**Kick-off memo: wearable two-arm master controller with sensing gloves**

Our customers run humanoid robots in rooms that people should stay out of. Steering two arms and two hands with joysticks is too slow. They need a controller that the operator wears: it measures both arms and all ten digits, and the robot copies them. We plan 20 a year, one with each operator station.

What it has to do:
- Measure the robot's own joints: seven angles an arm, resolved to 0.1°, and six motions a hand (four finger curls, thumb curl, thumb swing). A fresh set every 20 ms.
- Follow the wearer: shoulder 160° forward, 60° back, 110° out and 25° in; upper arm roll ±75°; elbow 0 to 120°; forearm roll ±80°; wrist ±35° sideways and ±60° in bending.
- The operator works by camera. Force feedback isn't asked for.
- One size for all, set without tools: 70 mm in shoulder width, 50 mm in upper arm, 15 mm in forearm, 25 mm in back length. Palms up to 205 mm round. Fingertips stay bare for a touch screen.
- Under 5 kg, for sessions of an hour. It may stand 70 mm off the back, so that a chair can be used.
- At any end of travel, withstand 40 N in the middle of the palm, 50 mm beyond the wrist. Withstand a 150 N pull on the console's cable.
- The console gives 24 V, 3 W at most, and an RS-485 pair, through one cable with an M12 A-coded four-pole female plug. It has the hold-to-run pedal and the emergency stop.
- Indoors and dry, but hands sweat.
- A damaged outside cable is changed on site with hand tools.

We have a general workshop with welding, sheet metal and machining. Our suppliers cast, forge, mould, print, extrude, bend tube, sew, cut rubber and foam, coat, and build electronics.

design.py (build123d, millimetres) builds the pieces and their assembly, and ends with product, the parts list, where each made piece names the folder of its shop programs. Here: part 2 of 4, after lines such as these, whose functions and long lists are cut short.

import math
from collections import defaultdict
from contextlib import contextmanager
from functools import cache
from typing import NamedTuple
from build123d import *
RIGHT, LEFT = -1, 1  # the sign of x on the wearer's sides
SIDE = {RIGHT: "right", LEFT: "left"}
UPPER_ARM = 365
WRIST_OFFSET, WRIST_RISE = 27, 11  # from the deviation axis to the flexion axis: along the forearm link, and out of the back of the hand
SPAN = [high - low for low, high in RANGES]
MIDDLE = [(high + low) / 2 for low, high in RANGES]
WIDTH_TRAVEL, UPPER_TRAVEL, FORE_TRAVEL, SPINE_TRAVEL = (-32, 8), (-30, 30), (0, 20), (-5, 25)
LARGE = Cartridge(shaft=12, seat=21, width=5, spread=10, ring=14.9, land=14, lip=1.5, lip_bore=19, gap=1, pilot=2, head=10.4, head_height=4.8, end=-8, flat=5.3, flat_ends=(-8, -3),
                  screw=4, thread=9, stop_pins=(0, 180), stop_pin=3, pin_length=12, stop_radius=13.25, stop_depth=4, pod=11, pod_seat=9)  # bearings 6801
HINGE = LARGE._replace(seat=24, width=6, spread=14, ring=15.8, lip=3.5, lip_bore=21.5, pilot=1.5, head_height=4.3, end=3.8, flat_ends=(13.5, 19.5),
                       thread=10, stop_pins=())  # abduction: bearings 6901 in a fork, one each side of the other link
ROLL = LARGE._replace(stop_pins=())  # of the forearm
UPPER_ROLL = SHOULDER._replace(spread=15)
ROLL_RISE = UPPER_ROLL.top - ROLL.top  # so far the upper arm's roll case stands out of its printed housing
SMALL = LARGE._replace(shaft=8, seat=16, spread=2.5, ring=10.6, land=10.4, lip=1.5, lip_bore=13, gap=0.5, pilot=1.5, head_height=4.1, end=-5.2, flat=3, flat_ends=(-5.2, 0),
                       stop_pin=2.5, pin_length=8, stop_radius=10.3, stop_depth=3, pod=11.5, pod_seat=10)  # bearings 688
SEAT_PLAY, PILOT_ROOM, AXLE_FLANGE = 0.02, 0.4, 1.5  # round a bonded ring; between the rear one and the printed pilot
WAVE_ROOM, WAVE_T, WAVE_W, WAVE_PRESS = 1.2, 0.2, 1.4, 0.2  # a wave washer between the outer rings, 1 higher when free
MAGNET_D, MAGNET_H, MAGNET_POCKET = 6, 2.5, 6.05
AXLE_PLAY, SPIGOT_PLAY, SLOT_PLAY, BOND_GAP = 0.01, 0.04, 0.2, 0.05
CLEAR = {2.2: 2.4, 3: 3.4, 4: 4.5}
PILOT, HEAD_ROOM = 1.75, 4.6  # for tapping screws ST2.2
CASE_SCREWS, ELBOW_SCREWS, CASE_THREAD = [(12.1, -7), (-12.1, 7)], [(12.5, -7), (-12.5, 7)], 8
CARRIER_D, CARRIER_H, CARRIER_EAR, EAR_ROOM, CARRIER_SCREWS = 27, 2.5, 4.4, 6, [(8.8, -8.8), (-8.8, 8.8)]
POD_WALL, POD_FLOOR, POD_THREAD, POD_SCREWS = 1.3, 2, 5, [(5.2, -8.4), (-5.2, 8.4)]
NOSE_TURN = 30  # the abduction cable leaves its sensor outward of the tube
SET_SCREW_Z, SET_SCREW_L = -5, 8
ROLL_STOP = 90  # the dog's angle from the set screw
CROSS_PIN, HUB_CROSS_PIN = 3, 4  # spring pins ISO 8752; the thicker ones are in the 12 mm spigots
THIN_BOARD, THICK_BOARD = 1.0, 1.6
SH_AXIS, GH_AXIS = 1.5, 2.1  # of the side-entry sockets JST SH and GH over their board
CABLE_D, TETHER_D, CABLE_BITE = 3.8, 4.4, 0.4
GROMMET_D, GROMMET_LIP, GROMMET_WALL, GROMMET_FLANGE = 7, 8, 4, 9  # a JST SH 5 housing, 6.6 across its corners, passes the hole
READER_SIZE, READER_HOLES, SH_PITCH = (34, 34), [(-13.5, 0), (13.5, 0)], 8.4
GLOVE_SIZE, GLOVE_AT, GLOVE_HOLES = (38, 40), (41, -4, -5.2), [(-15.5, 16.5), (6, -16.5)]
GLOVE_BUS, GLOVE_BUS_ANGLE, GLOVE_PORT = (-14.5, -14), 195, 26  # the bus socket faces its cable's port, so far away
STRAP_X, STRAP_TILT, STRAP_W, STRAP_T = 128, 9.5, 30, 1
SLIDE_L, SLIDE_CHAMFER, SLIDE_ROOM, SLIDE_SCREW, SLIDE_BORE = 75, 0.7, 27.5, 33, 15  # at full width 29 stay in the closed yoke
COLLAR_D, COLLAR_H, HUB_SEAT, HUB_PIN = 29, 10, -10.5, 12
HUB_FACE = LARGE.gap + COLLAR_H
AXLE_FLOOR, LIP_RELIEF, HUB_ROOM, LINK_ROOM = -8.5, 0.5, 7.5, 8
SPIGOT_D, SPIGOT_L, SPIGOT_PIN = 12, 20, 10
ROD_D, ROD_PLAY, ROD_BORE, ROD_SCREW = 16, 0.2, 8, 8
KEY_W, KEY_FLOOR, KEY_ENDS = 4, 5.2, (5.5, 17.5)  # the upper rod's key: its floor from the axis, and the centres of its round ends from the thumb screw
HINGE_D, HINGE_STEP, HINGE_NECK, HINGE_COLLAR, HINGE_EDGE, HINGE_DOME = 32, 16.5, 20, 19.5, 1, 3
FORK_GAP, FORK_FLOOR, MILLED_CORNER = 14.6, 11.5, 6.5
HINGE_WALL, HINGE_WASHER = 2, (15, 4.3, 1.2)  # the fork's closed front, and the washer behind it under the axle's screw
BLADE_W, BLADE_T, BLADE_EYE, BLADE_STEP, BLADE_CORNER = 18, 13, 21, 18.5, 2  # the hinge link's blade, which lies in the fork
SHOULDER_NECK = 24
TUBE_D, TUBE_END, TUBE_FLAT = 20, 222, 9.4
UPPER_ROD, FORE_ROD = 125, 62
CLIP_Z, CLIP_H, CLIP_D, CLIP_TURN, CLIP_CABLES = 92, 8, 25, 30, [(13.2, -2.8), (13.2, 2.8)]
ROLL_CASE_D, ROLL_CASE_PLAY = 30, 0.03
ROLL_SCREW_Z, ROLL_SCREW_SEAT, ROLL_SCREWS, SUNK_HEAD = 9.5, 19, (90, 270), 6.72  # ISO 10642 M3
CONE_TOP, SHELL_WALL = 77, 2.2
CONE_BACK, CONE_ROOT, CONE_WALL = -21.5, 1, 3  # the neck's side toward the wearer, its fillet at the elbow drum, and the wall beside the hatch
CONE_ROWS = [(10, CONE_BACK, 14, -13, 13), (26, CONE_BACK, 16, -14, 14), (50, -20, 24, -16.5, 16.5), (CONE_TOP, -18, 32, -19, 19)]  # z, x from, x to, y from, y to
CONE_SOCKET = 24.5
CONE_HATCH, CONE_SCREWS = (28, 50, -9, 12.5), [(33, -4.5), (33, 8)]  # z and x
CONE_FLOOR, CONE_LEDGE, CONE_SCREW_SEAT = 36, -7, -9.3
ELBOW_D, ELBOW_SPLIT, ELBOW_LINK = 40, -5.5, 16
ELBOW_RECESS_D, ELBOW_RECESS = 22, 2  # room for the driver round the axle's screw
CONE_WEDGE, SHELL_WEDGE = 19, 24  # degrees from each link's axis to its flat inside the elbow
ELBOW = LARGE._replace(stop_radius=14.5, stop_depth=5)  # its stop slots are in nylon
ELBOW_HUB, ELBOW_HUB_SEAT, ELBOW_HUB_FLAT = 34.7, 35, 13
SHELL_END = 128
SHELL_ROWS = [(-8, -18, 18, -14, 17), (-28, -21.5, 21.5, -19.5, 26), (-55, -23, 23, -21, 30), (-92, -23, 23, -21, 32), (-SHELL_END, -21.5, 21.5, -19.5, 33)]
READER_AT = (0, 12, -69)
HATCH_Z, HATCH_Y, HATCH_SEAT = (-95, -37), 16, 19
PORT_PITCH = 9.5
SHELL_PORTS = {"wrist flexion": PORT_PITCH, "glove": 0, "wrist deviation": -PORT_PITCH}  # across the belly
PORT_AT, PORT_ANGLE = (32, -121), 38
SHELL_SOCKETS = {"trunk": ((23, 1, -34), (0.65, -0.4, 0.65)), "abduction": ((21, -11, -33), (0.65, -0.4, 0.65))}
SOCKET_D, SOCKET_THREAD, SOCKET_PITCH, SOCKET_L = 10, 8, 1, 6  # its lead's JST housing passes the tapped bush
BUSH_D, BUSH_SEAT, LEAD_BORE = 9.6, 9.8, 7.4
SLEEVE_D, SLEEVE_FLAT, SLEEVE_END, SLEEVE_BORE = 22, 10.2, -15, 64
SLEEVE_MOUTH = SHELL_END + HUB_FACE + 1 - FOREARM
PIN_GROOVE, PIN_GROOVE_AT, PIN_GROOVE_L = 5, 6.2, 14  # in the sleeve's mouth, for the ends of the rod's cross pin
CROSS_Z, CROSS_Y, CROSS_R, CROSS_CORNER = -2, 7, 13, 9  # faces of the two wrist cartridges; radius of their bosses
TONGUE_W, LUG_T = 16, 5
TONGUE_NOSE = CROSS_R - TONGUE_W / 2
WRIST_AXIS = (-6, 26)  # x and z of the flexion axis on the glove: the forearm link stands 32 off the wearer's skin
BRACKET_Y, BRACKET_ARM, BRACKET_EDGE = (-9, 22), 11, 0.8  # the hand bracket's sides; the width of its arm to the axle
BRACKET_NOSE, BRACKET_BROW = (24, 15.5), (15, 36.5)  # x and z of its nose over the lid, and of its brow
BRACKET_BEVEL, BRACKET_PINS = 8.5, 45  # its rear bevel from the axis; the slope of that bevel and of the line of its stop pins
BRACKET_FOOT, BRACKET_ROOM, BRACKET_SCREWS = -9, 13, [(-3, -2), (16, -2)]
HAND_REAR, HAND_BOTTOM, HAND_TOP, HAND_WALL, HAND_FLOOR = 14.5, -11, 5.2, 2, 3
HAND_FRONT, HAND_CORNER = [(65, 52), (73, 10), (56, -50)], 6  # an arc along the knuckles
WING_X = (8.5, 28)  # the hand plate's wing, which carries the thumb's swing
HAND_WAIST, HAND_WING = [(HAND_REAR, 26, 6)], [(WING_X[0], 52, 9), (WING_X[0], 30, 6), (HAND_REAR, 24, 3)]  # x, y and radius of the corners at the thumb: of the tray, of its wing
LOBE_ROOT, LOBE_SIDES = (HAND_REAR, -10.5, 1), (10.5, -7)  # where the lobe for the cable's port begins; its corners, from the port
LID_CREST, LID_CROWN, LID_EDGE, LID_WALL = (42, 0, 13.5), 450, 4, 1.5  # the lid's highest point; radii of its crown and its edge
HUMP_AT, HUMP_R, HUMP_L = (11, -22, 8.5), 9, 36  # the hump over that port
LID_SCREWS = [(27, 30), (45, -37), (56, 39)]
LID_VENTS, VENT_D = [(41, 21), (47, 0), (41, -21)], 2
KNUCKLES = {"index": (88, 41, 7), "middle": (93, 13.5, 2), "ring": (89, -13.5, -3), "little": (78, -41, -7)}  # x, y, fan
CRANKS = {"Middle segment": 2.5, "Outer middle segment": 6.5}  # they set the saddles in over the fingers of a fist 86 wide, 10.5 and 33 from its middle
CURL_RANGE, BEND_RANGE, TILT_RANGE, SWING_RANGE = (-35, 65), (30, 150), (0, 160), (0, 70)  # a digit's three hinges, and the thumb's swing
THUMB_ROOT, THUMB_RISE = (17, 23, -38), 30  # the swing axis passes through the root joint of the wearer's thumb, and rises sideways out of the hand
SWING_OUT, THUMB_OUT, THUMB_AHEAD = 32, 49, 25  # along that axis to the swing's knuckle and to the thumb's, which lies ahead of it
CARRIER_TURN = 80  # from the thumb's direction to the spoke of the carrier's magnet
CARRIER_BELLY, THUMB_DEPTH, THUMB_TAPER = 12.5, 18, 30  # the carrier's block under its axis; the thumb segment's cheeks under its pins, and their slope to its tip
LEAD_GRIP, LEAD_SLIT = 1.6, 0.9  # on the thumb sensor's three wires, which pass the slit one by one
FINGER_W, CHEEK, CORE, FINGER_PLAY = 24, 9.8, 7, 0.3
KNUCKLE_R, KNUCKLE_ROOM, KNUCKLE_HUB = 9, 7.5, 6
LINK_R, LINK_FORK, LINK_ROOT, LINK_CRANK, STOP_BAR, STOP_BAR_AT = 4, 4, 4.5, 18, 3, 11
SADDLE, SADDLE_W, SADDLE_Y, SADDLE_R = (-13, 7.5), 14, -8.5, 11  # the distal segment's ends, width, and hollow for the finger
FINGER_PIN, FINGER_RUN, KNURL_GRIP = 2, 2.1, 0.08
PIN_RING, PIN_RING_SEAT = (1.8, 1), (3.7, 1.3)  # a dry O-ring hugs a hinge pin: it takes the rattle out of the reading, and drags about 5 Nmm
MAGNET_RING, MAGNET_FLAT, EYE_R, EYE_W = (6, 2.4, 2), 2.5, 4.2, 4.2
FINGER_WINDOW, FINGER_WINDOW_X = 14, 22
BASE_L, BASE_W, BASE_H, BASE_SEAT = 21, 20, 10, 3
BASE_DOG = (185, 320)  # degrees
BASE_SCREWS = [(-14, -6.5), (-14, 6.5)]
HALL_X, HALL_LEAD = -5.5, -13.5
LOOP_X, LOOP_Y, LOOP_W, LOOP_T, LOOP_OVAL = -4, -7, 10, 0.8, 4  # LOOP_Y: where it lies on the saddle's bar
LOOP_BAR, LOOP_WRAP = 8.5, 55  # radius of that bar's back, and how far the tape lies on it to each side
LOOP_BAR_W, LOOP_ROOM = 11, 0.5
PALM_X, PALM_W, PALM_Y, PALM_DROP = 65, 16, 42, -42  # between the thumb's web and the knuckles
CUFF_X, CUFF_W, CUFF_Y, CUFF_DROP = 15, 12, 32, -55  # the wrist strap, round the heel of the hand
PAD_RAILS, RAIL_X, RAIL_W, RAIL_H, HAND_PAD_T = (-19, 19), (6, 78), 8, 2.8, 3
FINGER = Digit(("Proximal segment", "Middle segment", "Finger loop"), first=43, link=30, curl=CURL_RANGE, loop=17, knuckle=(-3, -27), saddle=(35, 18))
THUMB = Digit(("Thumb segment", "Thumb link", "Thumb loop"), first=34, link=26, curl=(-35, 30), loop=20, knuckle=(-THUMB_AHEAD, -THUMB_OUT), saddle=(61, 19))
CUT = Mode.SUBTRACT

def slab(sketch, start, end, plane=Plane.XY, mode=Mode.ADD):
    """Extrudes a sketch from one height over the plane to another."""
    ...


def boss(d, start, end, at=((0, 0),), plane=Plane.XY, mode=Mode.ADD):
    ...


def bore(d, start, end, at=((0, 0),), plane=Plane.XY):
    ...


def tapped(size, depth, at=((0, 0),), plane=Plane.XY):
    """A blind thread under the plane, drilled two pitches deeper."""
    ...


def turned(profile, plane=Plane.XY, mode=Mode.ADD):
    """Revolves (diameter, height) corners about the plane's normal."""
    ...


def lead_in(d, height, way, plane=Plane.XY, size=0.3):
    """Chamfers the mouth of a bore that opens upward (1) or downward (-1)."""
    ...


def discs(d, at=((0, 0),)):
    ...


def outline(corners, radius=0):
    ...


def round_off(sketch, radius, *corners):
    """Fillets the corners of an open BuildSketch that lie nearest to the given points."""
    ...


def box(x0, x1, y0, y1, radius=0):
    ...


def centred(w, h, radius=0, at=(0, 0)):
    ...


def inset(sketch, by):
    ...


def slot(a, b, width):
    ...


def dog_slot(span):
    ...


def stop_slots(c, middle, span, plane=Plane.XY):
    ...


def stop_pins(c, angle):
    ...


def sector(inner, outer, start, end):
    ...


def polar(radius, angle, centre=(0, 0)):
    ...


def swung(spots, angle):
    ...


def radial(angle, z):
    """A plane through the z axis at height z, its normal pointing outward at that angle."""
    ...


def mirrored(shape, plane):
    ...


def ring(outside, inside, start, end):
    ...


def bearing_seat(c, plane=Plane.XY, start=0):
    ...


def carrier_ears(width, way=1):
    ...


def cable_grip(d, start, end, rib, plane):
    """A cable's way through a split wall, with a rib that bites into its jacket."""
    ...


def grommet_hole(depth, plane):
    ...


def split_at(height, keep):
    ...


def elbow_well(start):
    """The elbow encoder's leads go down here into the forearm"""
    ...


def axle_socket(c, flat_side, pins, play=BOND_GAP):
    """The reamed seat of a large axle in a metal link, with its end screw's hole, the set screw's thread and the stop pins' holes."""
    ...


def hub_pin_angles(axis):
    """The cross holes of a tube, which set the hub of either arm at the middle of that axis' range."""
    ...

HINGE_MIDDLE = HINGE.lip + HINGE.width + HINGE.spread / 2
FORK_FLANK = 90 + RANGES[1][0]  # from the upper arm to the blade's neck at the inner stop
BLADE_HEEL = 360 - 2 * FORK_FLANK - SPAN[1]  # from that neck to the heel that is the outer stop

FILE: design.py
def spigot(d, start, pin, z=0):
    """Along x, for a tube and its cross pin."""
    fit, tip = d - SPIGOT_PLAY, start + SPIGOT_L
    turned([(0, start), (fit, start), (fit, tip - 0.5), (fit - 1, tip), (0, tip)], Plane((0, 0, z), x_dir=(0, 1, 0), z_dir=(1, 0, 0)))
    bore(pin, -d, d, [(start + SPIGOT_PIN, z)], Plane.XZ)


def blade_plan(neck):
    half = BLADE_W / 2
    with BuildSketch() as sketch:
        add(Rot(Z=BLADE_HEEL) * box(0, HINGE_D, -HINGE_D, half) & box(-HINGE_D, HINGE_D, 0, HINGE_D) & discs(HINGE_D))
        Circle(BLADE_EYE / 2)
        add(box(0, neck, -half, half))
        round_off(sketch, MILLED_CORNER, (HINGE_D / 2 - 3, half), (5, -half), *swung([(5, half)], BLADE_HEEL))
    return sketch.sketch


def blade_flange():
    return centred(BLADE_W, BLADE_W, BLADE_CORNER)


def make_hinge_link():
    """A blade whose two hubs are clamped between the bearings' inner rings. Turned over, it serves the other shoulder."""
    c = HINGE
    with BuildPart() as part:
        slab(blade_plan(SHOULDER_NECK), -BLADE_T / 2, BLADE_T / 2)
        boss(c.land, -c.spread / 2, c.spread / 2)
        slab(blade_flange(), BLADE_STEP, SHOULDER_NECK, Plane.YZ)
        spigot(SPIGOT_D, SHOULDER_NECK, HUB_CROSS_PIN)
        bore(c.shaft, -c.spread / 2, c.spread / 2)
        for face in (1, -1):
            lead_in(c.shaft, face * c.spread / 2, face)
        bore(3, 0, HINGE_D, plane=radial(BLADE_HEEL, 0))
    return part.part


def fork_plan(neck=HINGE_STEP):
    with BuildSketch() as sketch:
        Circle(HINGE_D / 2)
        add(box(0, neck, -TUBE_D / 2, TUBE_D / 2))
        fillet(sketch.vertices().filter_by_position(Axis.X, 5, HINGE_D / 2 - 1), MILLED_CORNER)
    return sketch.sketch


def fork_bridge():
    """What the slot leaves between the fork's cheeks: its flanks are the stops."""
    root = (FORK_FLOOR * math.sin(math.radians(FORK_FLANK)) - BLADE_W / 2) / math.cos(math.radians(FORK_FLANK))
    return [polar(14, FORK_FLANK, (FORK_FLOOR, root)), (FORK_FLOOR, root), (FORK_FLOOR, -root), polar(14, -FORK_FLANK, (FORK_FLOOR, -root))]


def fork_threads():
    """For the sensor's case, as it is turned on either shoulder."""
    return [at for side in SIDE for at in swung(CASE_SCREWS, side * NOSE_TURN)]


def make_hinge_housing():
    """A fork in one piece, so that both bearing seats are bored in line."""
    c = HINGE
    with BuildPart() as part:
        slab(fork_plan(), 0, c.top)
        chamfer(part.edges().group_by(Axis.Z)[0], HINGE_EDGE)
        slab(centred(2 * HINGE_D, 2 * HINGE_D) - outline(fork_bridge()), HINGE_MIDDLE - FORK_GAP / 2, HINGE_MIDDLE + FORK_GAP / 2, mode=CUT)
        boss(HINGE_COLLAR, HINGE_STEP, HINGE_NECK, [(0, HINGE_MIDDLE)], Plane.YZ)
        spigot(ROD_D, HINGE_NECK, CROSS_PIN, HINGE_MIDDLE)
        bearing_seat(c, start=HINGE_WALL)
        bore(LINK_ROOM, 0, HINGE_WALL)
        tapped(2, CASE_THREAD, fork_threads(), Plane.XY.offset(c.top))
    return part.part


ROD_FOOT = UPPER_ARM - CONE_TOP - ROLL_RISE - HUB_FACE  # under the shoulder
UPPER_SCREW = ROD_FOOT - UPPER_ROD + ROD_SCREW
FORE_SCREW = SLEEVE_MOUTH - 1 + FORE_ROD - ROD_SCREW  # from the wrist
UPPER_SLOT = (UPPER_SCREW + UPPER_TRAVEL[0] + SLOT_PLAY / 2, UPPER_SCREW + KEY_ENDS[1] + UPPER_TRAVEL[1] - SLOT_PLAY / 2)  # the screw stops at one end, the key at the other
FORE_SLOT = (FORE_SCREW - FORE_TRAVEL[1] + SLOT_PLAY / 2, FORE_SCREW - FORE_TRAVEL[0] - SLOT_PLAY / 2)
FLAT_RUNOUT = 6


def telescope_slot(ends, flat, angle=0):
    """The slot that keys and stops a rod, in a flat for its thumb screw."""
    slab(box(ends[0] - FLAT_RUNOUT, ends[1] + FLAT_RUNOUT, -8, 8), flat, 15, radial(angle, 0), CUT)
    slab(slot((ends[0], 0), (ends[1], 0), 4 + SLOT_PLAY), 0, 15, radial(angle, 0), CUT)


def make_upper_tube():
    with BuildPart() as part:
        boss(TUBE_D, HINGE_NECK, TUBE_END)
        bore(ROD_D, HINGE_NECK, TUBE_END)
        bore(CROSS_PIN, -TUBE_D, TUBE_D, plane=radial(90, HINGE_NECK + SPIGOT_PIN))
        telescope_slot(UPPER_SLOT, TUBE_FLAT)
    return part.part


def rod_profile(length):
    d = ROD_D - ROD_PLAY
    return [(d - 1, length), (d, length - 0.5), (d, 0)]


def telescope_rod(length, axis):
    with BuildPart() as part:
        turned([(ROD_BORE, length), *rod_profile(length), (ROD_BORE, 0)])
        bore(SPIGOT_D, 0, SPIGOT_L + 1)
        for angle in hub_pin_angles(axis):
            bore(HUB_CROSS_PIN, -ROD_D, ROD_D, plane=radial(angle, HUB_PIN))
        bore(4, 0, ROD_D, plane=radial(0, length - ROD_SCREW))
    return part.part


def make_upper_rod():
    screw = UPPER_ROD - ROD_SCREW
    with BuildPart() as part:
        add(telescope_rod(UPPER_ROD, 2))
        slab(slot(*[(screw - end, 0) for end in KEY_ENDS], KEY_W + SEAT_PLAY), KEY_FLOOR, ROD_D, radial(0, 0), CUT)
    return part.part


def make_forearm_rod():
    return telescope_rod(FORE_ROD, 4)


CLIP_SCREW = (-14, 4)  # from the tube's axis; its seat beside the slit
CLIP_FACE = 16.5
CLIP_MOUTH, CLIP_LEAD, CLIP_SLOPE = 3.2, 1.5, 20  # each cable snaps in sideways over a lead-in, and a rib grips it


def make_cable_clip():
    top, (screw, seat) = CLIP_H / 2, CLIP_SCREW
    throat, flare = CLIP_MOUTH / 2, CLIP_LEAD * math.tan(math.radians(CLIP_SLOPE))
    with BuildPart() as part:
        boss(CLIP_D, -top, top)
        slab(box(0, CLIP_FACE, -6.5, 6.5, 2), -top, top)
        slab(box(screw - 3, 0, -seat - 2, seat, 1.5), -top, top)
        bore(TUBE_D, -top, top)
        lead_in(TUBE_D, top, 1, size=0.5)
        for x, y in CLIP_CABLES:
            cable_grip(CABLE_D, -CLIP_H, CLIP_H, 0, Plane((x, y, 0)))
            jaw = [(x, throat), (CLIP_FACE - CLIP_LEAD, throat), (CLIP_FACE, throat + flare)]
            slab(outline([*[(u, y - v) for u, v in jaw], *[(u, y + v) for u, v in reversed(jaw)]]), -top, top, mode=CUT)
        slab(box(-20, 0, 0.5, 1.5), -top, top, mode=CUT)
        bore(CLEAR[2.2], 1, seat, [(0, screw)], Plane.ZX)
        bore(HEAD_ROOM, seat, CLIP_D, [(0, screw)], Plane.ZX)
        bore(PILOT, -seat - 2, 1, [(0, screw)], Plane.ZX)
    return part.part


def roll_case(c):
    """Both kinds sit equally deep in their printed housings. The upper arm's has a second slot, for the pin opposite the dog."""
    with BuildPart() as part:
        turned([(0, 0), (ROLL_CASE_D, 0), (ROLL_CASE_D, c.top - 0.5), (ROLL_CASE_D - 1, c.top), (0, c.top)])
        bore(SLIDE_BORE, 0, c.lip)
        bearing_seat(c, start=c.lip - LIP_RELIEF if c.stop_pins else 0)
        tapped(2, POD_THREAD, CARRIER_SCREWS, Plane.XY.offset(c.top))
        dog_slot(SPAN[2])
        stop_slots(c, ROLL_STOP, SPAN[2])
        for angle in ROLL_SCREWS:
            bore(3, 0, ROLL_CASE_D, plane=radial(angle, ROLL_SCREW_Z + c.top - ROLL.top))
    return part.part


def make_roll_case():  # of the forearm
    return roll_case(ROLL)


def make_upper_roll_case():
    return roll_case(UPPER_ROLL)


# ---- Elbow and forearm, drawn for the left arm hanging: x outward, y backward, the elbow at the origin

def egg(z, x0, x1, y0, y1, wall, fullness):
    """A smooth section round the link's axis."""
    points = []
    for k in range(16):
        c, s = polar(1, 22.5 * k + 11.25)
        x = ((x1 if c > 0 else -x0) - wall) * math.copysign(abs(c) ** (2 / fullness), c)
        y = ((y1 if s > 0 else -y0) - wall) * math.copysign(abs(s) ** (2 / fullness), s)
        points.append(Vector(x, y, z))
    return Face(Wire(Edge.make_spline(points, periodic=True)))


def skin(rows, fullness, wall=0, between=None):
    with BuildPart() as part:
        loft([egg(*row, wall, fullness) for row in rows])
        if between:
            slab(centred(120, 120), *between, mode=Mode.INTERSECT)
    return part.part


CONE_FULLNESS, SHELL_FULLNESS = 2, 2.5
ELBOW_PLANE = Plane((ELBOW_SPLIT, 0, 0), x_dir=(0, 0, -1), z_dir=(1, 0, 0))
CONE_PLANE = Plane((0, 0, CONE_TOP), x_dir=(1, 0, 0), z_dir=(0, 0, -1))
SHELL_PLANE = Plane((0, 0, -SHELL_END), x_dir=(0, -1, 0), z_dir=(0, 0, 1))


def roll_screw_planes(plane):
    return [Plane(plane.location * radial(angle, ROLL_SCREW_Z).location) for angle in ROLL_SCREWS]


def roll_seat(plane):
    """A bored seat that takes a roll case against a shoulder. The cones of two countersunk screws clock it without play and carry its torque."""
    d, top = ROLL_CASE_D + ROLL_CASE_PLAY, ROLL_SCREW_SEAT
    for side in roll_screw_planes(plane):
        turned([(0, d / 2 + 1), (SUNK_HEAD + 8, d / 2 + 1), (SUNK_HEAD + 2, top), (0, top)], side)
        turned([(0, 0), (CLEAR[3], 0), (CLEAR[3], top - (SUNK_HEAD - CLEAR[3]) / 2), (SUNK_HEAD, top), (SUNK_HEAD + 2, top + 1), (SUNK_HEAD + 2, 30), (0, 30)], side, CUT)
    turned([(0, 0), (d + 1, 0), (d, 0.5), (d, ROLL.top), (SLIDE_ROOM, ROLL.top), (SLIDE_ROOM, ROLL.board), (0, ROLL.board)], plane, CUT)
    for way in (1, -1):
        slab(carrier_ears(CARRIER_EAR + 0.6, way), ROLL.top, ROLL.board, plane, CUT)


def cone_mouth(side=LEFT):
    return Plane((side * CONE_SOCKET, 0, CONE_TOP))


def shell_mouth(use, side=LEFT):
    (x, y, z), (u, v, w) = SHELL_SOCKETS[use]
    return Plane((side * x, y, z), z_dir=(side * u, v, w))


def socket_seat(plane, depth):
    """A spot face for a panel socket, the seat of its bush, and a way for its leads."""
    face = SOCKET_D + 0.6
    turned([(0, -depth), (LEAD_BORE, -depth), (LEAD_BORE, -SOCKET_L), (BUSH_SEAT, -SOCKET_L), (BUSH_SEAT, 0), (face, 0), (face, 10), (0, 10)], plane, CUT)
    bore(SOCKET_THREAD + 0.4, -SOCKET_L - 1, 0, plane=plane)


def make_socket_bush():
    return ring(BUSH_D, SOCKET_THREAD, -SOCKET_L, 0)


def relieved(shape, way, wall=0):
    """A link flattened on the inside of the elbow, so that it bends through its whole range. way: 1 above the elbow, -1 below."""
    y, z = polar(80, 180 - way * (90 - (CONE_WEDGE if way > 0 else SHELL_WEDGE)))
    with BuildPart() as part:
        add(shape)
        slab(outline([(wall, 0), (y + wall, z), (-60, z), (-60, 0)]), -40, 40, Plane.YZ, CUT)
    return part.part


@cache
def cone_skin():
    return relieved(skin(CONE_ROWS, CONE_FULLNESS), 1)


@cache
def cone_room():
    return relieved(skin(CONE_ROWS, CONE_FULLNESS, CONE_WALL, (CONE_FLOOR, CONE_TOP - ROLL.top - 1.5)), 1, CONE_WALL)


def d_hole(c, play=0):
    with BuildSketch() as sketch:
        Circle((c.shaft + play) / 2)
        add(box(c.flat + 0.02 + play / 2, c.shaft, -c.shaft, c.shaft), mode=CUT)
    return sketch.sketch


ELBOW_FLAT = (0, *polar(1, 90 - MIDDLE[3]))  # the way that the elbow axle's flat looks


def elbow_hub_profile():
    return [(ELBOW_HUB - 0.6, -LARGE.gap), (ELBOW_HUB, -LARGE.gap - 0.3), (ELBOW_HUB, HUB_SEAT)]


def make_elbow_hub():  # keyed by a flat and bonded into the roll housing, so that the axle is clamped on metal
    with BuildPart() as part:
        turned([(0, -LARGE.gap), *elbow_hub_profile(), (0, HUB_SEAT)])
        axle_socket(ELBOW, 0, stop_pins(ELBOW, 90))
        slab(box(-ELBOW_D, -ELBOW_HUB_FLAT, -ELBOW_D, ELBOW_D), HUB_SEAT, 0, mode=CUT)
    return part.part


@cache
def make_left_roll_housing():
    c, face = LARGE, ELBOW_SPLIT - LARGE.gap
    with BuildPart() as drum:
        boss(ELBOW_D, face - ELBOW_LINK, face, plane=Plane.YZ)
        fillet(drum.edges().sort_by(Axis.X)[0], 6)
    with BuildPart() as relief:
        boss(ELBOW_D + 1, face, 40, plane=Plane.YZ)
        fillet(relief.edges().sort_by(Axis.X)[0], CONE_ROOT)
    with BuildPart() as part:
        add(cone_skin())
        add(cone_room(), mode=CUT)
        add(relief.part, mode=CUT)
        add(drum.part)
        roll_seat(CONE_PLANE)
        socket_seat(cone_mouth(), 9)
        bore(LEAD_BORE, 0, 19, plane=Plane((CONE_SOCKET - 1, 0, CONE_TOP - 7.5), z_dir=(-0.24, 0, -1)))  # the socket's leads
        slab(box(*CONE_HATCH, 3), -30, CONE_LEDGE, Plane.ZX, CUT)
        bore(PILOT, CONE_LEDGE, CONE_LEDGE + 9, CONE_SCREWS, Plane.ZX)
        bore(ELBOW_HUB_SEAT, HUB_SEAT, -c.gap, plane=ELBOW_PLANE)
        lead_in(ELBOW_HUB_SEAT, -c.gap, 1, ELBOW_PLANE)
        flat = box(-ELBOW_D, -ELBOW_HUB_FLAT - 0.1, -ELBOW_D, ELBOW_D) & discs(ELBOW_HUB_SEAT + 1)
        slab(flat, HUB_SEAT, -c.gap - 1, Plane(ELBOW_PLANE.origin, x_dir=ELBOW_FLAT, z_dir=ELBOW_PLANE.z_dir))
        bore(8.2, -20, HUB_SEAT, plane=ELBOW_PLANE)
        bore(ELBOW_RECESS_D, 0, ELBOW_RECESS, plane=Plane.YZ.offset(face - ELBOW_LINK))
        bore(CLEAR[3], 0, ELBOW_D / 2 + 1, plane=Plane((ELBOW_SPLIT + SET_SCREW_Z, 0, 0), z_dir=ELBOW_FLAT))  # to the set screw
    return part.part


def make_right_roll_housing():
    return mirrored(make_left_roll_housing(), Plane.YZ)


@cache
def make_left_roll_cover():
    """Opens onto the roll encoder's plug."""
    with BuildPart() as part:
        add(cone_skin())
        slab(inset(box(*CONE_HATCH, 3), 0.25), -30, CONE_LEDGE, Plane.ZX, Mode.INTERSECT)
        add(cone_room(), mode=CUT)
        bore(CLEAR[2.2], -30, CONE_LEDGE, CONE_SCREWS, Plane.ZX)
        bore(HEAD_ROOM, -30, CONE_SCREW_SEAT, CONE_SCREWS, Plane.ZX)
    return part.part


def make_right_roll_cover():
    return mirrored(make_left_roll_cover(), Plane.YZ)


def port_plane(x):
    return Plane((x, *PORT_AT), x_dir=(1, 0, 0), z_dir=(0, *polar(1, PORT_ANGLE - 90)))


def hatch_side(less=0):
    """The cover takes the belly's whole width, so that its seam crosses the wall squarely."""
    return inset(box(HATCH_Y, 60, *HATCH_Z, 5), less)


def reader_screws():
    return [(READER_AT[2], x) for x, _ in READER_HOLES]


@cache
def make_left_forearm_shell():
    c = LARGE
    with BuildPart() as room:
        add(relieved(skin(SHELL_ROWS, SHELL_FULLNESS, SHELL_WALL, (13.5 - SHELL_END, -30)), -1, SHELL_WALL))
        slab(centred(60, 50, at=(0, -13)), -SHELL_END, c.top + 1.5 - SHELL_END, mode=CUT)
        bore(ROLL_CASE_D + 5, 0, c.top + 1.5, plane=SHELL_PLANE)
    with BuildPart() as part:
        add(relieved(skin(SHELL_ROWS, SHELL_FULLNESS), -1))
        add(room.part, mode=CUT)
        bore(ELBOW_D + 1, -40, 0, plane=ELBOW_PLANE)
        bore(ELBOW_D + 0.6, c.top, 40, plane=ELBOW_PLANE)
        boss(ELBOW_D, 0, c.top, plane=ELBOW_PLANE)
        bearing_seat(c, ELBOW_PLANE)
        stop_slots(ELBOW, 90, SPAN[3], ELBOW_PLANE)
        bore(PILOT, c.top - 7.7, c.top, [(x, way * y) for x, y in ELBOW_SCREWS for way in (1, -1)], ELBOW_PLANE)
        slab(elbow_well(c.seat / 2 + 2), c.top - 10, c.top, ELBOW_PLANE, CUT)
        bore(6.5, 14, 34, [(0, c.top - 6)], Plane(ELBOW_PLANE.location * Plane.YZ.location))  # the elbow encoder's leads
        roll_seat(SHELL_PLANE)
        slab(hatch_side(), -40, 40, Plane.YZ, CUT)
        for z, x in reader_screws():
            slab(box(z - 4, z + 4, x * 0.75, x * 1.58), READER_AT[1] - 7, READER_AT[1], Plane.ZX)
        bore(PILOT, 0, READER_AT[1], reader_screws(), Plane.ZX)
        slab(slot((-PORT_PITCH, 0), (PORT_PITCH, 0), GROMMET_FLANGE + 2), -9, 0, port_plane(0))
        slab(slot((-PORT_PITCH, 0), (PORT_PITCH, 0), GROMMET_FLANGE + 1), 0, 12, port_plane(0), CUT)
        for x in SHELL_PORTS.values():
            grommet_hole(14, port_plane(x))
        for use in SHELL_SOCKETS:
            boss(BUSH_SEAT + 3, -SOCKET_L - 1, 0, plane=shell_mouth(use))
        for use in SHELL_SOCKETS:
            socket_seat(shell_mouth(use), 13)
    return part.part


def make_right_forearm_shell():
    return mirrored(make_left_forearm_shell(), Plane.YZ)


def make_forearm_cover():
    top = READER_AT[1] + THIN_BOARD
    with BuildPart() as room:
        add(skin(SHELL_ROWS, SHELL_FULLNESS, SHELL_WALL))
        boss(7, HATCH_Y, 40, reader_screws(), Plane.ZX, CUT)
    with BuildPart() as part:
        add(skin(SHELL_ROWS, SHELL_FULLNESS))
        slab(hatch_side(0.25), -40, 40, Plane.YZ, Mode.INTERSECT)
        add(room.part, mode=CUT)
        boss(5, top, HATCH_Y + 1, reader_screws(), Plane.ZX)
        bore(CLEAR[2.2], top, 40, reader_screws(), Plane.ZX)
        bore(HEAD_ROOM, HATCH_SEAT, 40, reader_screws(), Plane.ZX)
    return part.part


TONGUE_TOP = CROSS_Z - SMALL.gap


def make_forearm_sleeve():
    """z runs along the forearm to the wrist at the origin, x out of the back of the hand."""
    c, dorsal, tip = SMALL, radial(0, 0), TONGUE_W / 2
    with BuildPart() as part:
        turned([(0, SLEEVE_MOUTH), (SLEEVE_D - 1, SLEEVE_MOUTH), (SLEEVE_D, SLEEVE_MOUTH + 0.5), (SLEEVE_D, SLEEVE_END), (0, SLEEVE_END)])
        slab(box(SLEEVE_END, TONGUE_NOSE, -tip, tip), TONGUE_TOP - LUG_T, TONGUE_TOP, dorsal)
        boss(TONGUE_W, TONGUE_TOP - LUG_T, TONGUE_TOP, [(TONGUE_NOSE, 0)], dorsal)
        bore(ROD_D, SLEEVE_MOUTH, SLEEVE_MOUTH + SLEEVE_BORE)
        slab(slot((-PIN_GROOVE_AT, 0), (PIN_GROOVE_AT, 0), PIN_GROOVE), SLEEVE_MOUTH, SLEEVE_MOUTH + PIN_GROOVE_L, mode=CUT)
        telescope_slot(FORE_SLOT, SLEEVE_FLAT, 180)  # on the palm's side, where no cable sweeps over the screw
        slab(d_hole(c, 0.02), -SLEEVE_D, 0, dorsal, CUT)
        bore(c.stop_pin + BOND_GAP, TONGUE_TOP - LUG_T, 0, stop_pins(c, 0), dorsal)
    return part.part


# ---- Wrist and glove, drawn for the right hand

def wrist_planes(thumb=1):
    """The cartridges of deviation and flexion in the wrist cross."""
    return (Plane((0, 0, CROSS_Z), x_dir=(-1, 0, 0), z_dir=(0, 0, 1)),
            Plane((WRIST_OFFSET, thumb * CROSS_Y, WRIST_RISE), x_dir=(-1, 0, 0), z_dir=(0, thumb, 0)))


CROSS_BACK, CROSS_STEP = CROSS_Y + SMALL.top, WRIST_OFFSET - CROSS_R
CROSS_DECK, CROSS_TOP = CROSS_Z + SMALL.top, WRIST_RISE + CROSS_R


def cross_plan():
    """The wrist cross as seen along the deviation axis."""
    tip, shoulder = WRIST_OFFSET + CROSS_R, polar(CROSS_R, 135)
    ridge = shoulder[0] + CROSS_BACK - shoulder[1]
    with BuildSketch() as sketch:
        Circle(CROSS_R)
        add(outline([(0, 0), (CROSS_R, 0), (CROSS_R, CROSS_Y), (tip, CROSS_Y), (tip, CROSS_BACK), (ridge, CROSS_BACK), shoulder]))
    return sketch.sketch


def cross_side():
    """The wrist cross as seen along the flexion axis."""
    with BuildSketch() as sketch:
        add(outline([(-CROSS_R, CROSS_Z), (WRIST_OFFSET, CROSS_Z), (WRIST_OFFSET, CROSS_TOP), (CROSS_STEP, CROSS_TOP), (CROSS_STEP, CROSS_DECK), (-CROSS_R, CROSS_DECK)]))
        round_off(sketch, CROSS_CORNER, (CROSS_STEP, CROSS_TOP))
        add(discs(2 * CROSS_R, [(WRIST_OFFSET, WRIST_RISE)]))
    return sketch.sketch


def wrist_cross(thumb):
    """The body is mirrored for the left hand. The pods are not, so neither are their threads."""
    c, plan = SMALL, cross_plan() if thumb > 0 else mirror(cross_plan(), Plane.XZ)
    with BuildPart() as part:
        slab(plan, CROSS_Z, CROSS_TOP)
        slab(cross_side(), -CROSS_BACK, CROSS_BACK, Plane.XZ, Mode.INTERSECT)
        for plane, middle, span in zip(wrist_planes(thumb), (0, -thumb * BRACKET_PINS), SPAN[5:]):
            bearing_seat(c, plane)
            stop_slots(c, middle, span, plane)
            tapped(2, POD_THREAD, POD_SCREWS, plane.offset(c.top))
    return part.part


def make_right_wrist_cross():
    return wrist_cross(1)


def make_left_wrist_cross():
    return wrist_cross(-1)


EAR_FACE = CROSS_Y - SMALL.gap


BRACKET_REAR = HAND_REAR - LUG_T


def bracket_block():
    (nose, over), (_, top) = BRACKET_NOSE, BRACKET_BROW
    throat, lip = (HAND_REAR, over), (nose, over + LUG_T)
    with BuildSketch() as sketch:
        add(outline([(BRACKET_REAR, BRACKET_FOOT), (HAND_REAR, BRACKET_FOOT), throat, BRACKET_NOSE, lip, BRACKET_BROW, (BRACKET_REAR, top)]))
        round_off(sketch, MILLED_CORNER, throat, lip, BRACKET_BROW)
    return sketch.sketch

def bracket_side():
    """The block with its arm."""
    (x, z), (_, top) = WRIST_AXIS, BRACKET_BROW
    with BuildSketch() as sketch:
        add(bracket_block())
        add(box(x, BRACKET_REAR, z - CROSS_R, top))
        add(discs(2 * CROSS_R, [WRIST_AXIS]) & box(x - CROSS_R - 1, x, 0, top))
        add(Pos(WRIST_AXIS) * Rot(Z=BRACKET_PINS) * box(-CROSS_R, CROSS_R, BRACKET_BEVEL, 2 * CROSS_R), mode=CUT)
        round_off(sketch, MILLED_CORNER, (BRACKET_REAR, z - CROSS_R), (x, top), (x - CROSS_R, z))
    return sketch.sketch


def bracket_pins():
    return [polar(SMALL.stop_radius, BRACKET_PINS + angle, WRIST_AXIS) for angle in SMALL.stop_pins]


@cache
def make_right_hand_bracket():
    """A broad block with a foot on the hand plate's rear wall. Its arm reaches back beside the wrist cross, and sinks the axle's screw."""
    c, (outer, inner) = SMALL, BRACKET_Y
    with BuildPart() as part:
        slab(bracket_block(), -inner, -outer, Plane.XZ)
        sides = part.edges().group_by(Axis.Y)
        chamfer(sides[0] + sides[-1], BRACKET_EDGE)
        slab(bracket_side(), -EAR_FACE, BRACKET_ARM - EAR_FACE, Plane.XZ)
        bore(BRACKET_ROOM, LUG_T - EAR_FACE, -outer, [WRIST_AXIS], Plane.XZ)
        slab(Pos(WRIST_AXIS) * d_hole(c, 0.02), -EAR_FACE, LUG_T - EAR_FACE, Plane.XZ, CUT)
        bore(c.stop_pin + BOND_GAP, -EAR_FACE, LUG_T - EAR_FACE, bracket_pins(), Plane.XZ)
        bore(CLEAR[3], 0, HAND_REAR, BRACKET_SCREWS, Plane.YZ)
    return part.part


def make_left_hand_bracket():
    return mirrored(make_right_hand_bracket(), Plane.XZ)


def hand_plan(thumb_side):
    """A fan with a lobe behind the little finger."""
    port = glove_port().origin
    lobe = [(*polar(side, GLOVE_BUS_ANGLE - 90, (port.X, port.Y)), HAND_CORNER) for side in LOBE_SIDES]
    corners = [(*HAND_FRONT[0], HAND_CORNER), *thumb_side, LOBE_ROOT, *lobe, (*HAND_FRONT[-1], HAND_CORNER)]
    with BuildSketch() as sketch:
        with BuildLine():
            Polyline(*[(x, y) for x, y, _ in corners])
            ThreePointArc(*HAND_FRONT[::-1])
        make_face()
        for x, y, radius in corners:
            round_off(sketch, radius, (x, y))
    return sketch.sketch


def base_places():
    """The fingers' bases on the hand plate, in plan."""
    return [Pos(x, y) * Rot(Z=fan) for x, y, fan in KNUCKLES.values()]


def by_swing(out, up):
    """y and z of a place along the swing axis from its knuckle, and square to it."""
    return polar(up, THUMB_RISE + 90, polar(SWING_OUT + out, THUMB_RISE, THUMB_ROOT[1:]))


def swing_plane(thumb=1):
    """The swing's base hangs from the wing, with its screws' heads toward the wrist."""
    (y, z), (c, s) = by_swing(0, 0), polar(1, THUMB_RISE)
    return Plane((THUMB_ROOT[0], thumb * y, z), x_dir=(0, thumb * s, -c), z_dir=(0, c, thumb * s))


def wing_section():
    inner, outer, low, root = -BASE_W / 2, FINGER_W / 2 - 0.6, KNUCKLE_R + 0.6, HAND_WAIST[0][1] - 4
    level = lambda out, z: by_swing(out, (z - by_swing(out, 0)[1]) / math.cos(math.radians(THUMB_RISE)))
    return [(root, HAND_TOP), level(outer, HAND_TOP), by_swing(outer, low), by_swing(inner, low), level(inner, HAND_BOTTOM), (root, HAND_BOTTOM)]


def on_glove_board(x, y):
    return GLOVE_AT[0] + x, GLOVE_AT[1] + y


def glove_port():
    at = polar(GLOVE_PORT, GLOVE_BUS_ANGLE, on_glove_board(*GLOVE_BUS))
    return Plane((*at, GLOVE_AT[2] + THIN_BOARD + SH_AXIS), z_dir=(*polar(1, GLOVE_BUS_ANGLE), 0))


THUMB_LEADS = (34, -0.5)  # y and z where the thumb's two leads meet in the wing
LID_SEAT = 8.5


@cache
def make_right_hand_plate():
    plan, floor, shelf = hand_plan(HAND_WAIST), HAND_BOTTOM + HAND_FLOOR, -BASE_H / 2
    posts = [on_glove_board(*at) for at in GLOVE_HOLES]
    with BuildPart() as wing:
        slab(outline(wing_section(), 1.5), *WING_X, Plane.YZ)
        slab(hand_plan(HAND_WING) + box(*WING_X, 35, 60), -30, HAND_TOP, mode=Mode.INTERSECT)
    with BuildPart() as part:
        slab(plan, HAND_BOTTOM, HAND_TOP)
        fillet(part.edges().group_by(Axis.Z)[0], 1.5)
        add(wing.part)
        slab(hand_plan(HAND_WING), shelf + 2, HAND_TOP)
        slab(inset(plan, HAND_WALL), floor, HAND_TOP, mode=CUT)
        slab(box(HAND_REAR + 1, HAND_REAR + 6.5, BRACKET_SCREWS[0][0] - 5, BRACKET_SCREWS[1][0] + 5), floor, HAND_TOP)
        boss(6, floor, HAND_TOP, LID_SCREWS)
        boss(5, floor, GLOVE_AT[2], posts)
        boss(GROMMET_FLANGE + 2, -8, 0, plane=glove_port())
        for place in base_places():
            slab(place * box(-BASE_L - 1, -KNUCKLE_R - 0.6, -FINGER_W / 2, FINGER_W / 2, 1.5), HAND_BOTTOM, shelf + 1.5)
        for place in base_places():
            slab(place * box(-BASE_L - 0.1, 0, -BASE_W / 2 - 0.15, BASE_W / 2 + 0.15), shelf, HAND_TOP, mode=CUT)
            slab(place * box(-BASE_L - 2, 0, -BASE_W / 2 - 0.6, BASE_W / 2 + 0.6), shelf + 1.5, HAND_TOP, mode=CUT)
            slab(place * box(-BASE_L - 6, 0, -3.5, 3.5), shelf + 1.5, HAND_TOP, mode=CUT)
            slab(place * discs(PILOT, BASE_SCREWS), HAND_BOTTOM, shelf, mode=CUT)
        slab(box(-BASE_L - 0.1, 0, shelf, BASE_H), -BASE_W / 2 - 0.15, BASE_W / 2 + 0.15, swing_plane(), CUT)
        slab(box(-BASE_L - 6, -BASE_L, -3.5, 3.5), -3.5, 3.5, swing_plane(), CUT)
        bore(PILOT, THUMB_ROOT[0] - WING_X[1], shelf, BASE_SCREWS, Plane(swing_plane().location * ABOVE.location))
        for y in PAD_RAILS:  # they carry the pad and bridge the two straps
            slab(box(*RAIL_X, y - RAIL_W / 2, y + RAIL_W / 2, 3), HAND_BOTTOM - RAIL_H, floor - 1.2)
        for x, width in ((PALM_X, PALM_W), (CUFF_X, CUFF_W)):
            slab(centred(width + 1, 2 * CUFF_Y, at=(x, 0)), HAND_BOTTOM - STRAP_T - 0.2, HAND_BOTTOM, mode=CUT)
        bore(PILOT, -3, HAND_TOP, LID_SCREWS)
        bore(PILOT, HAND_BOTTOM, GLOVE_AT[2], posts)
        bore(4, HAND_REAR, HAND_REAR + 7, BRACKET_SCREWS, Plane.YZ)  # for heat-set inserts M3
        grommet_hole(9, glove_port())
        bore(5, WING_X[0], THUMB_ROOT[0], [THUMB_LEADS], Plane.YZ)
        bore(6.5, THUMB_LEADS[0] - 9, THUMB_LEADS[0] + 4, [(THUMB_LEADS[1], THUMB_ROOT[0])], Plane.ZX)
    return part.part


def make_left_hand_plate():
    return mirrored(make_right_hand_plate(), Plane.XZ)


def crowned(plan, under=0):
    """A plan raised from the hand plate's rim to the lid's crown, or to a depth under it."""
    x, y, top = LID_CREST
    with BuildPart() as part:
        slab(plan, HAND_TOP, top + 1)
        with Locations((x, y, top - LID_CROWN)):
            Sphere(LID_CROWN - under, rotation=(90, 0, 0), mode=Mode.INTERSECT)
    return part.part


def hump(under=0):
    """A drop, round at the wrist, that runs out toward the knuckles."""
    r, tip = HUMP_R - under, (HUMP_L - 2 * under, 0)
    with BuildPart() as part:
        with BuildSketch(Plane(HUMP_AT, x_dir=(1, 0, 0), z_dir=(0, 1, 0))):
            with BuildLine():
                CenterArc((0, 0), r, 90, 90)
                TangentArc((0, r), tip, tangent=(1, 0))
                Line(tip, (-r, 0))
            make_face()
        revolve(axis=Axis(HUMP_AT, (1, 0, 0)))
        split_at(HAND_TOP, Keep.TOP)
    return part.part


@cache
def make_right_hand_lid():
    with BuildPart() as room:
        add(crowned(inset(hand_plan(HAND_WAIST), HAND_WALL + 1), LID_WALL))
        add(hump(LID_WALL + 1))
        bore(7, HAND_TOP, 20, LID_SCREWS)
    with BuildPart() as part:
        add(crowned(hand_plan(HAND_WING)))
        fillet(part.faces().sort_by(Axis.Z)[-1].edges(), LID_EDGE)
        add(hump())
        add(room.part, mode=CUT)
        bore(CLEAR[2.2], HAND_TOP, LID_SEAT, LID_SCREWS)
        bore(HEAD_ROOM - 0.2, LID_SEAT, 20, LID_SCREWS)
        bore(VENT_D, HAND_TOP, 20, LID_VENTS)
    return part.part


def make_left_hand_lid():
    return mirrored(make_right_hand_lid(), Plane.XZ)


def hand_pad_plan():
    return box(RAIL_X[0], RAIL_X[1] + 1, PAD_RAILS[0] - RAIL_W, PAD_RAILS[1] + RAIL_W, 5)


def make_hand_pad():
    with BuildPart() as part:
        slab(hand_pad_plan(), 0, HAND_PAD_T)
    return part.part


# ---- Fingers: x along the segment from its pivot, y out of its back, z along the pivot

ABOVE = Plane((0, 0, 0), x_dir=(1, 0, 0), z_dir=(0, 1, 0))
TONGUE_R = KNUCKLE_ROOM - FINGER_PLAY
HUB_Z = CHEEK - FINGER_PLAY


def flank(reach):
    """The angle at a pivot of the middle segment between its axis and its flank, at that reach."""
    return math.degrees(math.asin(LINK_R / reach))


def pin_seat(at, half, middle=0):
    """A hinge pin's hole through both cheeks of a fork."""
    bore(FINGER_PIN, middle - half, middle + half, [at])
    lead_in(FINGER_PIN, half, 1, Plane((*at, middle)))


def ring_seat():
    d, depth = PIN_RING_SEAT
    bore(d, HUB_Z - depth, HUB_Z)


def finger_side():
    """The side of a finger's segment: round at its pivots, with a waist toward the finger."""
    with BuildSketch() as sketch:
        add(slot((0, 0), (FINGER.first, 0), 2 * KNUCKLE_R))
        add(outline([(2, -12), (9, -4), (FINGER.first - 9, -4), (FINGER.first - 2, -12)]), mode=CUT)
    return sketch.sketch


def thumb_side():
    """The thumb's has a deep belly, which shuts its link in. Fully curled, its rear edge stands square before the carrier."""
    def flank_ends(pivot, way, slope):
        x, y = polar(KNUCKLE_R, way * slope - 90, (pivot, 0))
        return (x, y), (x - way * (THUMB_DEPTH + y) / math.tan(math.radians(slope)), -THUMB_DEPTH)

    (rear, heel), (tip, toe) = flank_ends(0, -1, 90 - THUMB.curl[1]), flank_ends(THUMB.first, 1, THUMB_TAPER)
    with BuildSketch() as sketch:
        add(slot((0, 0), (THUMB.first, 0), 2 * KNUCKLE_R))
        add(outline([rear, heel, toe, tip]))
        round_off(sketch, 5, heel, toe)
    return sketch.sketch


def rounded_segment(side):
    with BuildPart() as part:
        slab(side, -FINGER_W / 2, FINGER_W / 2)
        sides = part.edges().group_by(Axis.Z)
        chamfer(sides[0] + sides[-1], 0.8)
    return part.part


def knuckle(travel, spoke):
    """The inside of a fork on a base: a dog on each cheek, which meets the base's at both ends of the travel, and between them the magnet's eye.
    The magnet slides up into it until its flat seats, which puts a pole toward the sensor at the middle of the travel."""
    outside, inside, thick = MAGNET_RING
    for start in (-CHEEK, CORE + FINGER_PLAY):
        slab(sector(KNUCKLE_HUB / 2 + 0.6, KNUCKLE_R - 0.9, BASE_DOG[1] + travel[1] - 360, BASE_DOG[0] + travel[0]), start, start + HUB_Z - CORE)
    boss(2 * EYE_R, -EYE_W / 2, EYE_W / 2)
    slab(spoke, -EYE_W / 2, EYE_W / 2)
    pocket = box(-outside / 2 - 0.1, outside / 2 + 0.1, -BASE_L, MAGNET_FLAT)
    slab(Rot(Z=sum(travel) / 2) * pocket, -thick / 2 - 0.1, thick / 2 + 0.1, mode=CUT)
    bore(inside, -EYE_W, EYE_W)
    pin_seat((0, 0), FINGER_W / 2)


def make_finger_base():
    with BuildPart() as part:
        slab(box(-BASE_L, -KNUCKLE_R - 0.6, -BASE_W / 2, BASE_W / 2, 1.5), -BASE_H / 2, BASE_H / 2, ABOVE)
        boss(2 * TONGUE_R, -CORE, CORE)
        slab(box(-12, 0, -BASE_H / 2, BASE_H / 2), -CORE, CORE)
        boss(KNUCKLE_HUB, -HUB_Z, HUB_Z)
        slab(sector(KNUCKLE_HUB / 2 - 0.5, TONGUE_R, *BASE_DOG), -HUB_Z, HUB_Z)
        bore(FINGER_RUN, -FINGER_W, FINGER_W)
        ring_seat()
        slab(box(-EYE_R - 0.4, 10, -10, 10), -EYE_W / 2 - 0.5, EYE_W / 2 + 0.5, mode=CUT)  # room for the magnet's eye
        slab(centred(1.7, 4.3), HALL_X - 4, HALL_X + 0.1, Plane.YZ, CUT)  # the Hall sensor's pocket
        slab(centred(3.4, 5.4, 1), -BASE_L, HALL_X - 4, Plane.YZ, CUT)
        bore(CLEAR[2.2], -BASE_H, BASE_H, BASE_SCREWS, ABOVE)
        bore(HEAD_ROOM, BASE_SEAT, BASE_H, BASE_SCREWS, ABOVE)
    return part.part


def first_segment(side, length, travel):
    """A roofed channel, forked at both ends. Its hood stops the middle segment short of straight, and a cross bar stops it when folded."""
    hood = polar(KNUCKLE_ROOM, flank(KNUCKLE_ROOM) - BEND_RANGE[0])[1]
    bar = -BEND_RANGE[1] - math.degrees(math.asin((LINK_R + STOP_BAR / 2) / STOP_BAR_AT))
    add(rounded_segment(side))
    slab(slot((0, 0), (length, 0), 2 * KNUCKLE_ROOM), -CHEEK, CHEEK, mode=CUT)
    slab(box(-12, length + 12, -THUMB_DEPTH, hood), -CHEEK, CHEEK, mode=CUT)
    slab(box(-12, -1, -12, 12), -CHEEK, CHEEK, mode=CUT)
    boss(STOP_BAR, -CHEEK, CHEEK, [polar(STOP_BAR_AT, bar, (length, 0))])
    knuckle(travel, box(0, EYE_R + 0.8, 0, KNUCKLE_ROOM + 0.5))
    pin_seat((length, 0), FINGER_W / 2)


def make_proximal_segment():
    with BuildPart() as part:
        first_segment(finger_side(), FINGER.first, FINGER.curl)
        slab(centred(FINGER_WINDOW, FINGER_WINDOW, 1.5, (FINGER_WINDOW_X, 0)), 3, 12, ABOVE, CUT)
        slab(slot((34, 0), (41, 0), 1.6), 3, 12, ABOVE, CUT)
        slab(slot((7, -5), (7, 5), 1.6), 3, 12, ABOVE, CUT)
    return part.part


def make_thumb_segment():
    with BuildPart() as part:
        first_segment(thumb_side(), THUMB.first, THUMB.curl)
        slab(slot((7, -5), (7, 5), 1.6), 3, 12, ABOVE, CUT)
    return part.part


def second_segment(length, crank):
    """Folds back under the first segment. Its fork for the saddle is set aside by the crank; turned over, it serves the other half of the hand."""
    near, far, end = crank - SADDLE_W / 2, crank + SADDLE_W / 2, length + LINK_R
    plan = [(-LINK_R, -HUB_Z), (STOP_BAR_AT, -HUB_Z), (length - LINK_ROOT, near), (end, near), (end, far), (LINK_CRANK + 3, far), (LINK_CRANK, HUB_Z), (-LINK_R, HUB_Z)]
    with BuildPart() as part:
        slab(slot((0, 0), (length, 0), 2 * LINK_R), -FINGER_W, FINGER_W)
        slab(outline(plan), -12, 12, ABOVE, Mode.INTERSECT)
        slab(box(length - LINK_ROOT, length + 12, -12, 12), -crank - LINK_FORK, LINK_FORK - crank, mode=CUT)
        bore(FINGER_RUN, -FINGER_W, FINGER_W)
        ring_seat()
        pin_seat((length, 0), SADDLE_W / 2, -crank)
    return part.part


def make_middle_segment():
    return second_segment(FINGER.link, CRANKS["Middle segment"])


def make_outer_middle_segment():
    return second_segment(FINGER.link, CRANKS["Outer middle segment"])


def make_thumb_link():
    return second_segment(THUMB.link, 0)


def make_distal_segment():  # a swivelling saddle, which its loop holds on the first bone of the digit
    (rear, nose), lug, deck = SADDLE, LINK_FORK - FINGER_PLAY, -LINK_ROOT
    corner = math.hypot(LINK_ROOT, LINK_R)
    horn = polar(corner, 180 - TILT_RANGE[1] - flank(corner))[1]
    bar = (LOOP_Y - LOOP_BAR, 0)
    with BuildSketch() as way_through:
        add(discs(2 * (LOOP_BAR + LOOP_T + LOOP_ROOM), [bar]))
        add(discs(2 * LOOP_BAR, [bar]) & centred(3 * LOOP_BAR, LOOP_BAR_W, at=bar), mode=CUT)
    with BuildPart() as part:
        slab(box(rear, nose, -SADDLE_W / 2, SADDLE_W / 2, 2), SADDLE_Y - 2.5, -LINK_R, ABOVE)
        slab(box(rear + 3, nose, deck, 0), -SADDLE_W, SADDLE_W, mode=CUT)
        boss(2 * LINK_R, -lug, lug)
        slab(box(1 - LINK_R, nose, deck, horn), -lug, lug)  # heel and horn are its stops
        bore(FINGER_RUN, -FINGER_W, FINGER_W)
        bore(2 * SADDLE_R, rear, nose, [(SADDLE_Y - SADDLE_R, 0)], Plane.YZ)
        slab(way_through.sketch, LOOP_X - LOOP_W / 2 - LOOP_ROOM, LOOP_X + LOOP_W / 2 + LOOP_ROOM, Plane.YZ, CUT)
    return part.part


def make_right_thumb_carrier():
    return thumb_carrier(1)


def make_left_thumb_carrier():
    return thumb_carrier(-1)


def carrier_angle(swing):
    """Of the carrier's fork on its base."""
    return 90 - CARRIER_TURN - swing


CARRIER_TRAVEL = sorted(map(carrier_angle, SWING_RANGE))


def thumb_base(outward):
    """The thumb's base on the carrier. The thumb's links turn in a plane through the swing axis."""
    return Rot(Z=-CARRIER_TURN) * Pos(THUMB_AHEAD, 0, outward * (THUMB_OUT - SWING_OUT)) * Rot(X=90 * outward)


def thumb_carrier(outward):
    """A block that forks over the swing's base. The thumb's base lies on its cheek toward z * outward, against a head that grips its wires in a keyhole slot."""
    half, ahead = FINGER_W / 2, Plane.XY.rotated((0, 0, -CARRIER_TURN))
    rear, front, top = THUMB_AHEAD - BASE_L - 0.1, THUMB_AHEAD - KNUCKLE_R - 0.6, THUMB_OUT - SWING_OUT + BASE_H / 2
    with BuildSketch() as side:
        add(box(-KNUCKLE_R, front, -KNUCKLE_R, CARRIER_BELLY))
        round_off(side, KNUCKLE_R, (-KNUCKLE_R, -KNUCKLE_R), (-KNUCKLE_R, CARRIER_BELLY))
        round_off(side, 1.5, (front, -KNUCKLE_R), (front, CARRIER_BELLY))
    with BuildPart() as part:
        slab(side.sketch, *sorted((-outward * half, outward * top)), ahead)
        ends = part.edges().group_by(Axis.Z)
        chamfer(ends[0] + ends[-1], 0.8)
        slab(box(rear, FINGER_W, -FINGER_W, BASE_W / 2 + 0.15), *sorted((outward * half, outward * top)), ahead, CUT)
        slab(slot((0, 0), (0, -FINGER_W), 2 * KNUCKLE_ROOM + 0.4), -CHEEK, CHEEK, ahead, CUT)
        slab(box(-FINGER_W, 0, -FINGER_W, BASE_H / 2), -CHEEK, CHEEK, ahead, CUT)
        knuckle(CARRIER_TRAVEL, box(0, KNUCKLE_R + 0.5, 0, EYE_R))
        bore(4, *sorted((outward * half, outward * top)))  # to the swing's pin
        keyhole = discs(LEAD_GRIP) + box(0, BASE_H, -LEAD_SLIT / 2, LEAD_SLIT / 2)
        slab(keyhole, -2 * THUMB_AHEAD, -BASE_L, Plane(thumb_base(outward) * Plane.YZ.location), CUT)
        bore(PILOT, -BASE_H - 1, -BASE_H / 2, BASE_SCREWS, Plane(thumb_base(outward) * ABOVE.location))
    return part.part


# ---- Bought parts

def hexagon(across):
    return outline([polar(across / math.sqrt(3), 60 * k) for k in range(6)])


def hex_socket(across, top, depth):
    slab(hexagon(across), top - depth, top, mode=CUT)


def shank(d, length):
    return [(0, -length), (0.76 * d, -length), (d, 0.12 * d - length), (d, 0)]


def cap_screw(d, length):
    head, key = {2: (3.8, 1.5), 3: (5.5, 2.5), 4: (7, 3)}[d]
    with BuildPart() as part:
        turned([*shank(d, length), (head, 0), (head, 0.9 * d), (0.91 * head, d), (0, d)])
        hex_socket(key, d, 0.55 * d)
    return part.part


def button_screw(d, length):
    head, height, key = {3: (5.7, 1.65, 2), 4: (7.6, 2.2, 2.5)}[d]
    with BuildPart() as part:
        turned([*shank(d, length), (head, 0), (head, 0.15 * height), (0.9 * head, 0.4 * height), (0.68 * head, 0.76 * height), (0.42 * head, height), (0, height)])
        hex_socket(key, height, 0.6 * height)
    return part.part


def make_sunk_screw():
    with BuildPart() as part:
        turned([*shank(3, 8)[:-1], (3, (3 - SUNK_HEAD) / 2), (SUNK_HEAD, 0), (0, 0)])
        hex_socket(2, 0, 1.1)
    return part.part


def tapping_screw(length):  # its point is drawn short
    with BuildPart() as part:
        turned([(0, -length), (1.2, -length), (2.2, 1 - length), (2.2, 0), (4.2, 0), (4.2, 1.4), (3.2, 1.8), (0, 1.8)])
        slab(centred(2.2, 0.5), 0.9, 1.8, mode=CUT)
        slab(centred(0.5, 2.2), 0.9, 1.8, mode=CUT)
    return part.part


def make_set_screw():
    with BuildPart() as part:
        turned([*shank(3, SET_SCREW_L), (0, 0)])
        hex_socket(1.5, 0, 2)
    return part.part


THUMB_SCREW_L = 8


def make_thumb_screw():  # DIN 464, without its knurl
    with BuildPart() as part:
        turned([*shank(4, THUMB_SCREW_L), (8, 0), (8, 6), (15, 6), (16, 6.5), (16, 9), (15, 9.5), (0, 9.5)])
    return part.part


def dowel(d, length):
    with BuildPart() as part:
        boss(d, 0, length)
        chamfer(part.edges().filter_by(GeomType.CIRCLE), d / 10)
    return part.part


def make_rod_key():
    with BuildPart() as part:
        slab(slot((0, 0), (KEY_ENDS[1] - KEY_ENDS[0], 0), KEY_W), 0, KEY_W)
    return part.part


def hinge_pin(length):  # only the knurl under its head grips; its teeth are left out
    knurl = FINGER_PIN + KNURL_GRIP
    with BuildPart() as part:
        turned([(0, -length), (FINGER_PIN - 0.4, -length), (FINGER_PIN, 0.4 - length), (FINGER_PIN, -2), (knurl, -2), (knurl, 0), (3.5, 0), (3.5, 0.6), (0, 0.6)])
    return part.part


def make_ring_magnet():  # magnetised along its flat
    outside, inside, thick = MAGNET_RING
    with BuildPart() as part:
        add(ring(outside, inside, -thick / 2, thick / 2))
        slab(box(-outside, outside, MAGNET_FLAT, outside), -thick, thick, mode=CUT)
    return part.part


def spring_pin(d, length):  # as fitted; its slit is left out
    with BuildPart() as part:
        turned([(0.6 * d, 0), (d - 0.4, 0), (d, 0.6), (d, length - 0.6), (d - 0.4, length), (0.6 * d, length)])
    return part.part


def wave_washer(c):  # three waves, whose crests press on the rear bearing
    outside, rise = c.seat / 2 - 0.15, WAVE_ROOM + WAVE_PRESS - WAVE_T
    rims = [Edge.make_spline([Vector(*polar(r, a), rise * math.sin(math.radians(1.5 * a)) ** 2) for a in range(0, 360, 20)], periodic=True) for r in (outside - WAVE_W, outside)]
    with BuildPart() as part:
        add(Solid.extrude(Face.make_surface_from_curves(*rims), (0, 0, WAVE_T)))
    return part.part


def o_ring(inside, cord):  # its round section as an octagon
    with BuildPart() as part:
        with BuildSketch(Plane.XZ), Locations(((inside + cord) / 2, 0)):
            RegularPolygon(cord / 2, 8, major_radius=False, rotation=22.5)
        revolve(axis=Axis.Z)
    return part.part


def make_magnet():  # magnetised across its diameter
    with BuildPart() as part:
        boss(MAGNET_D, 0, MAGNET_H)
        chamfer(part.edges().filter_by(GeomType.CIRCLE), 0.15)
    return part.part


def make_hall_sensor():  # TO-92 flat
    with BuildPart() as part:
        slab(centred(1.5, 4), HALL_X - 3.2, HALL_X, Plane.YZ)
        for z in (-1.27, 0, 1.27):
            slab(centred(0.4, 0.4, at=(0, z)), HALL_LEAD, HALL_X - 3.2, Plane.YZ)
    return part.part
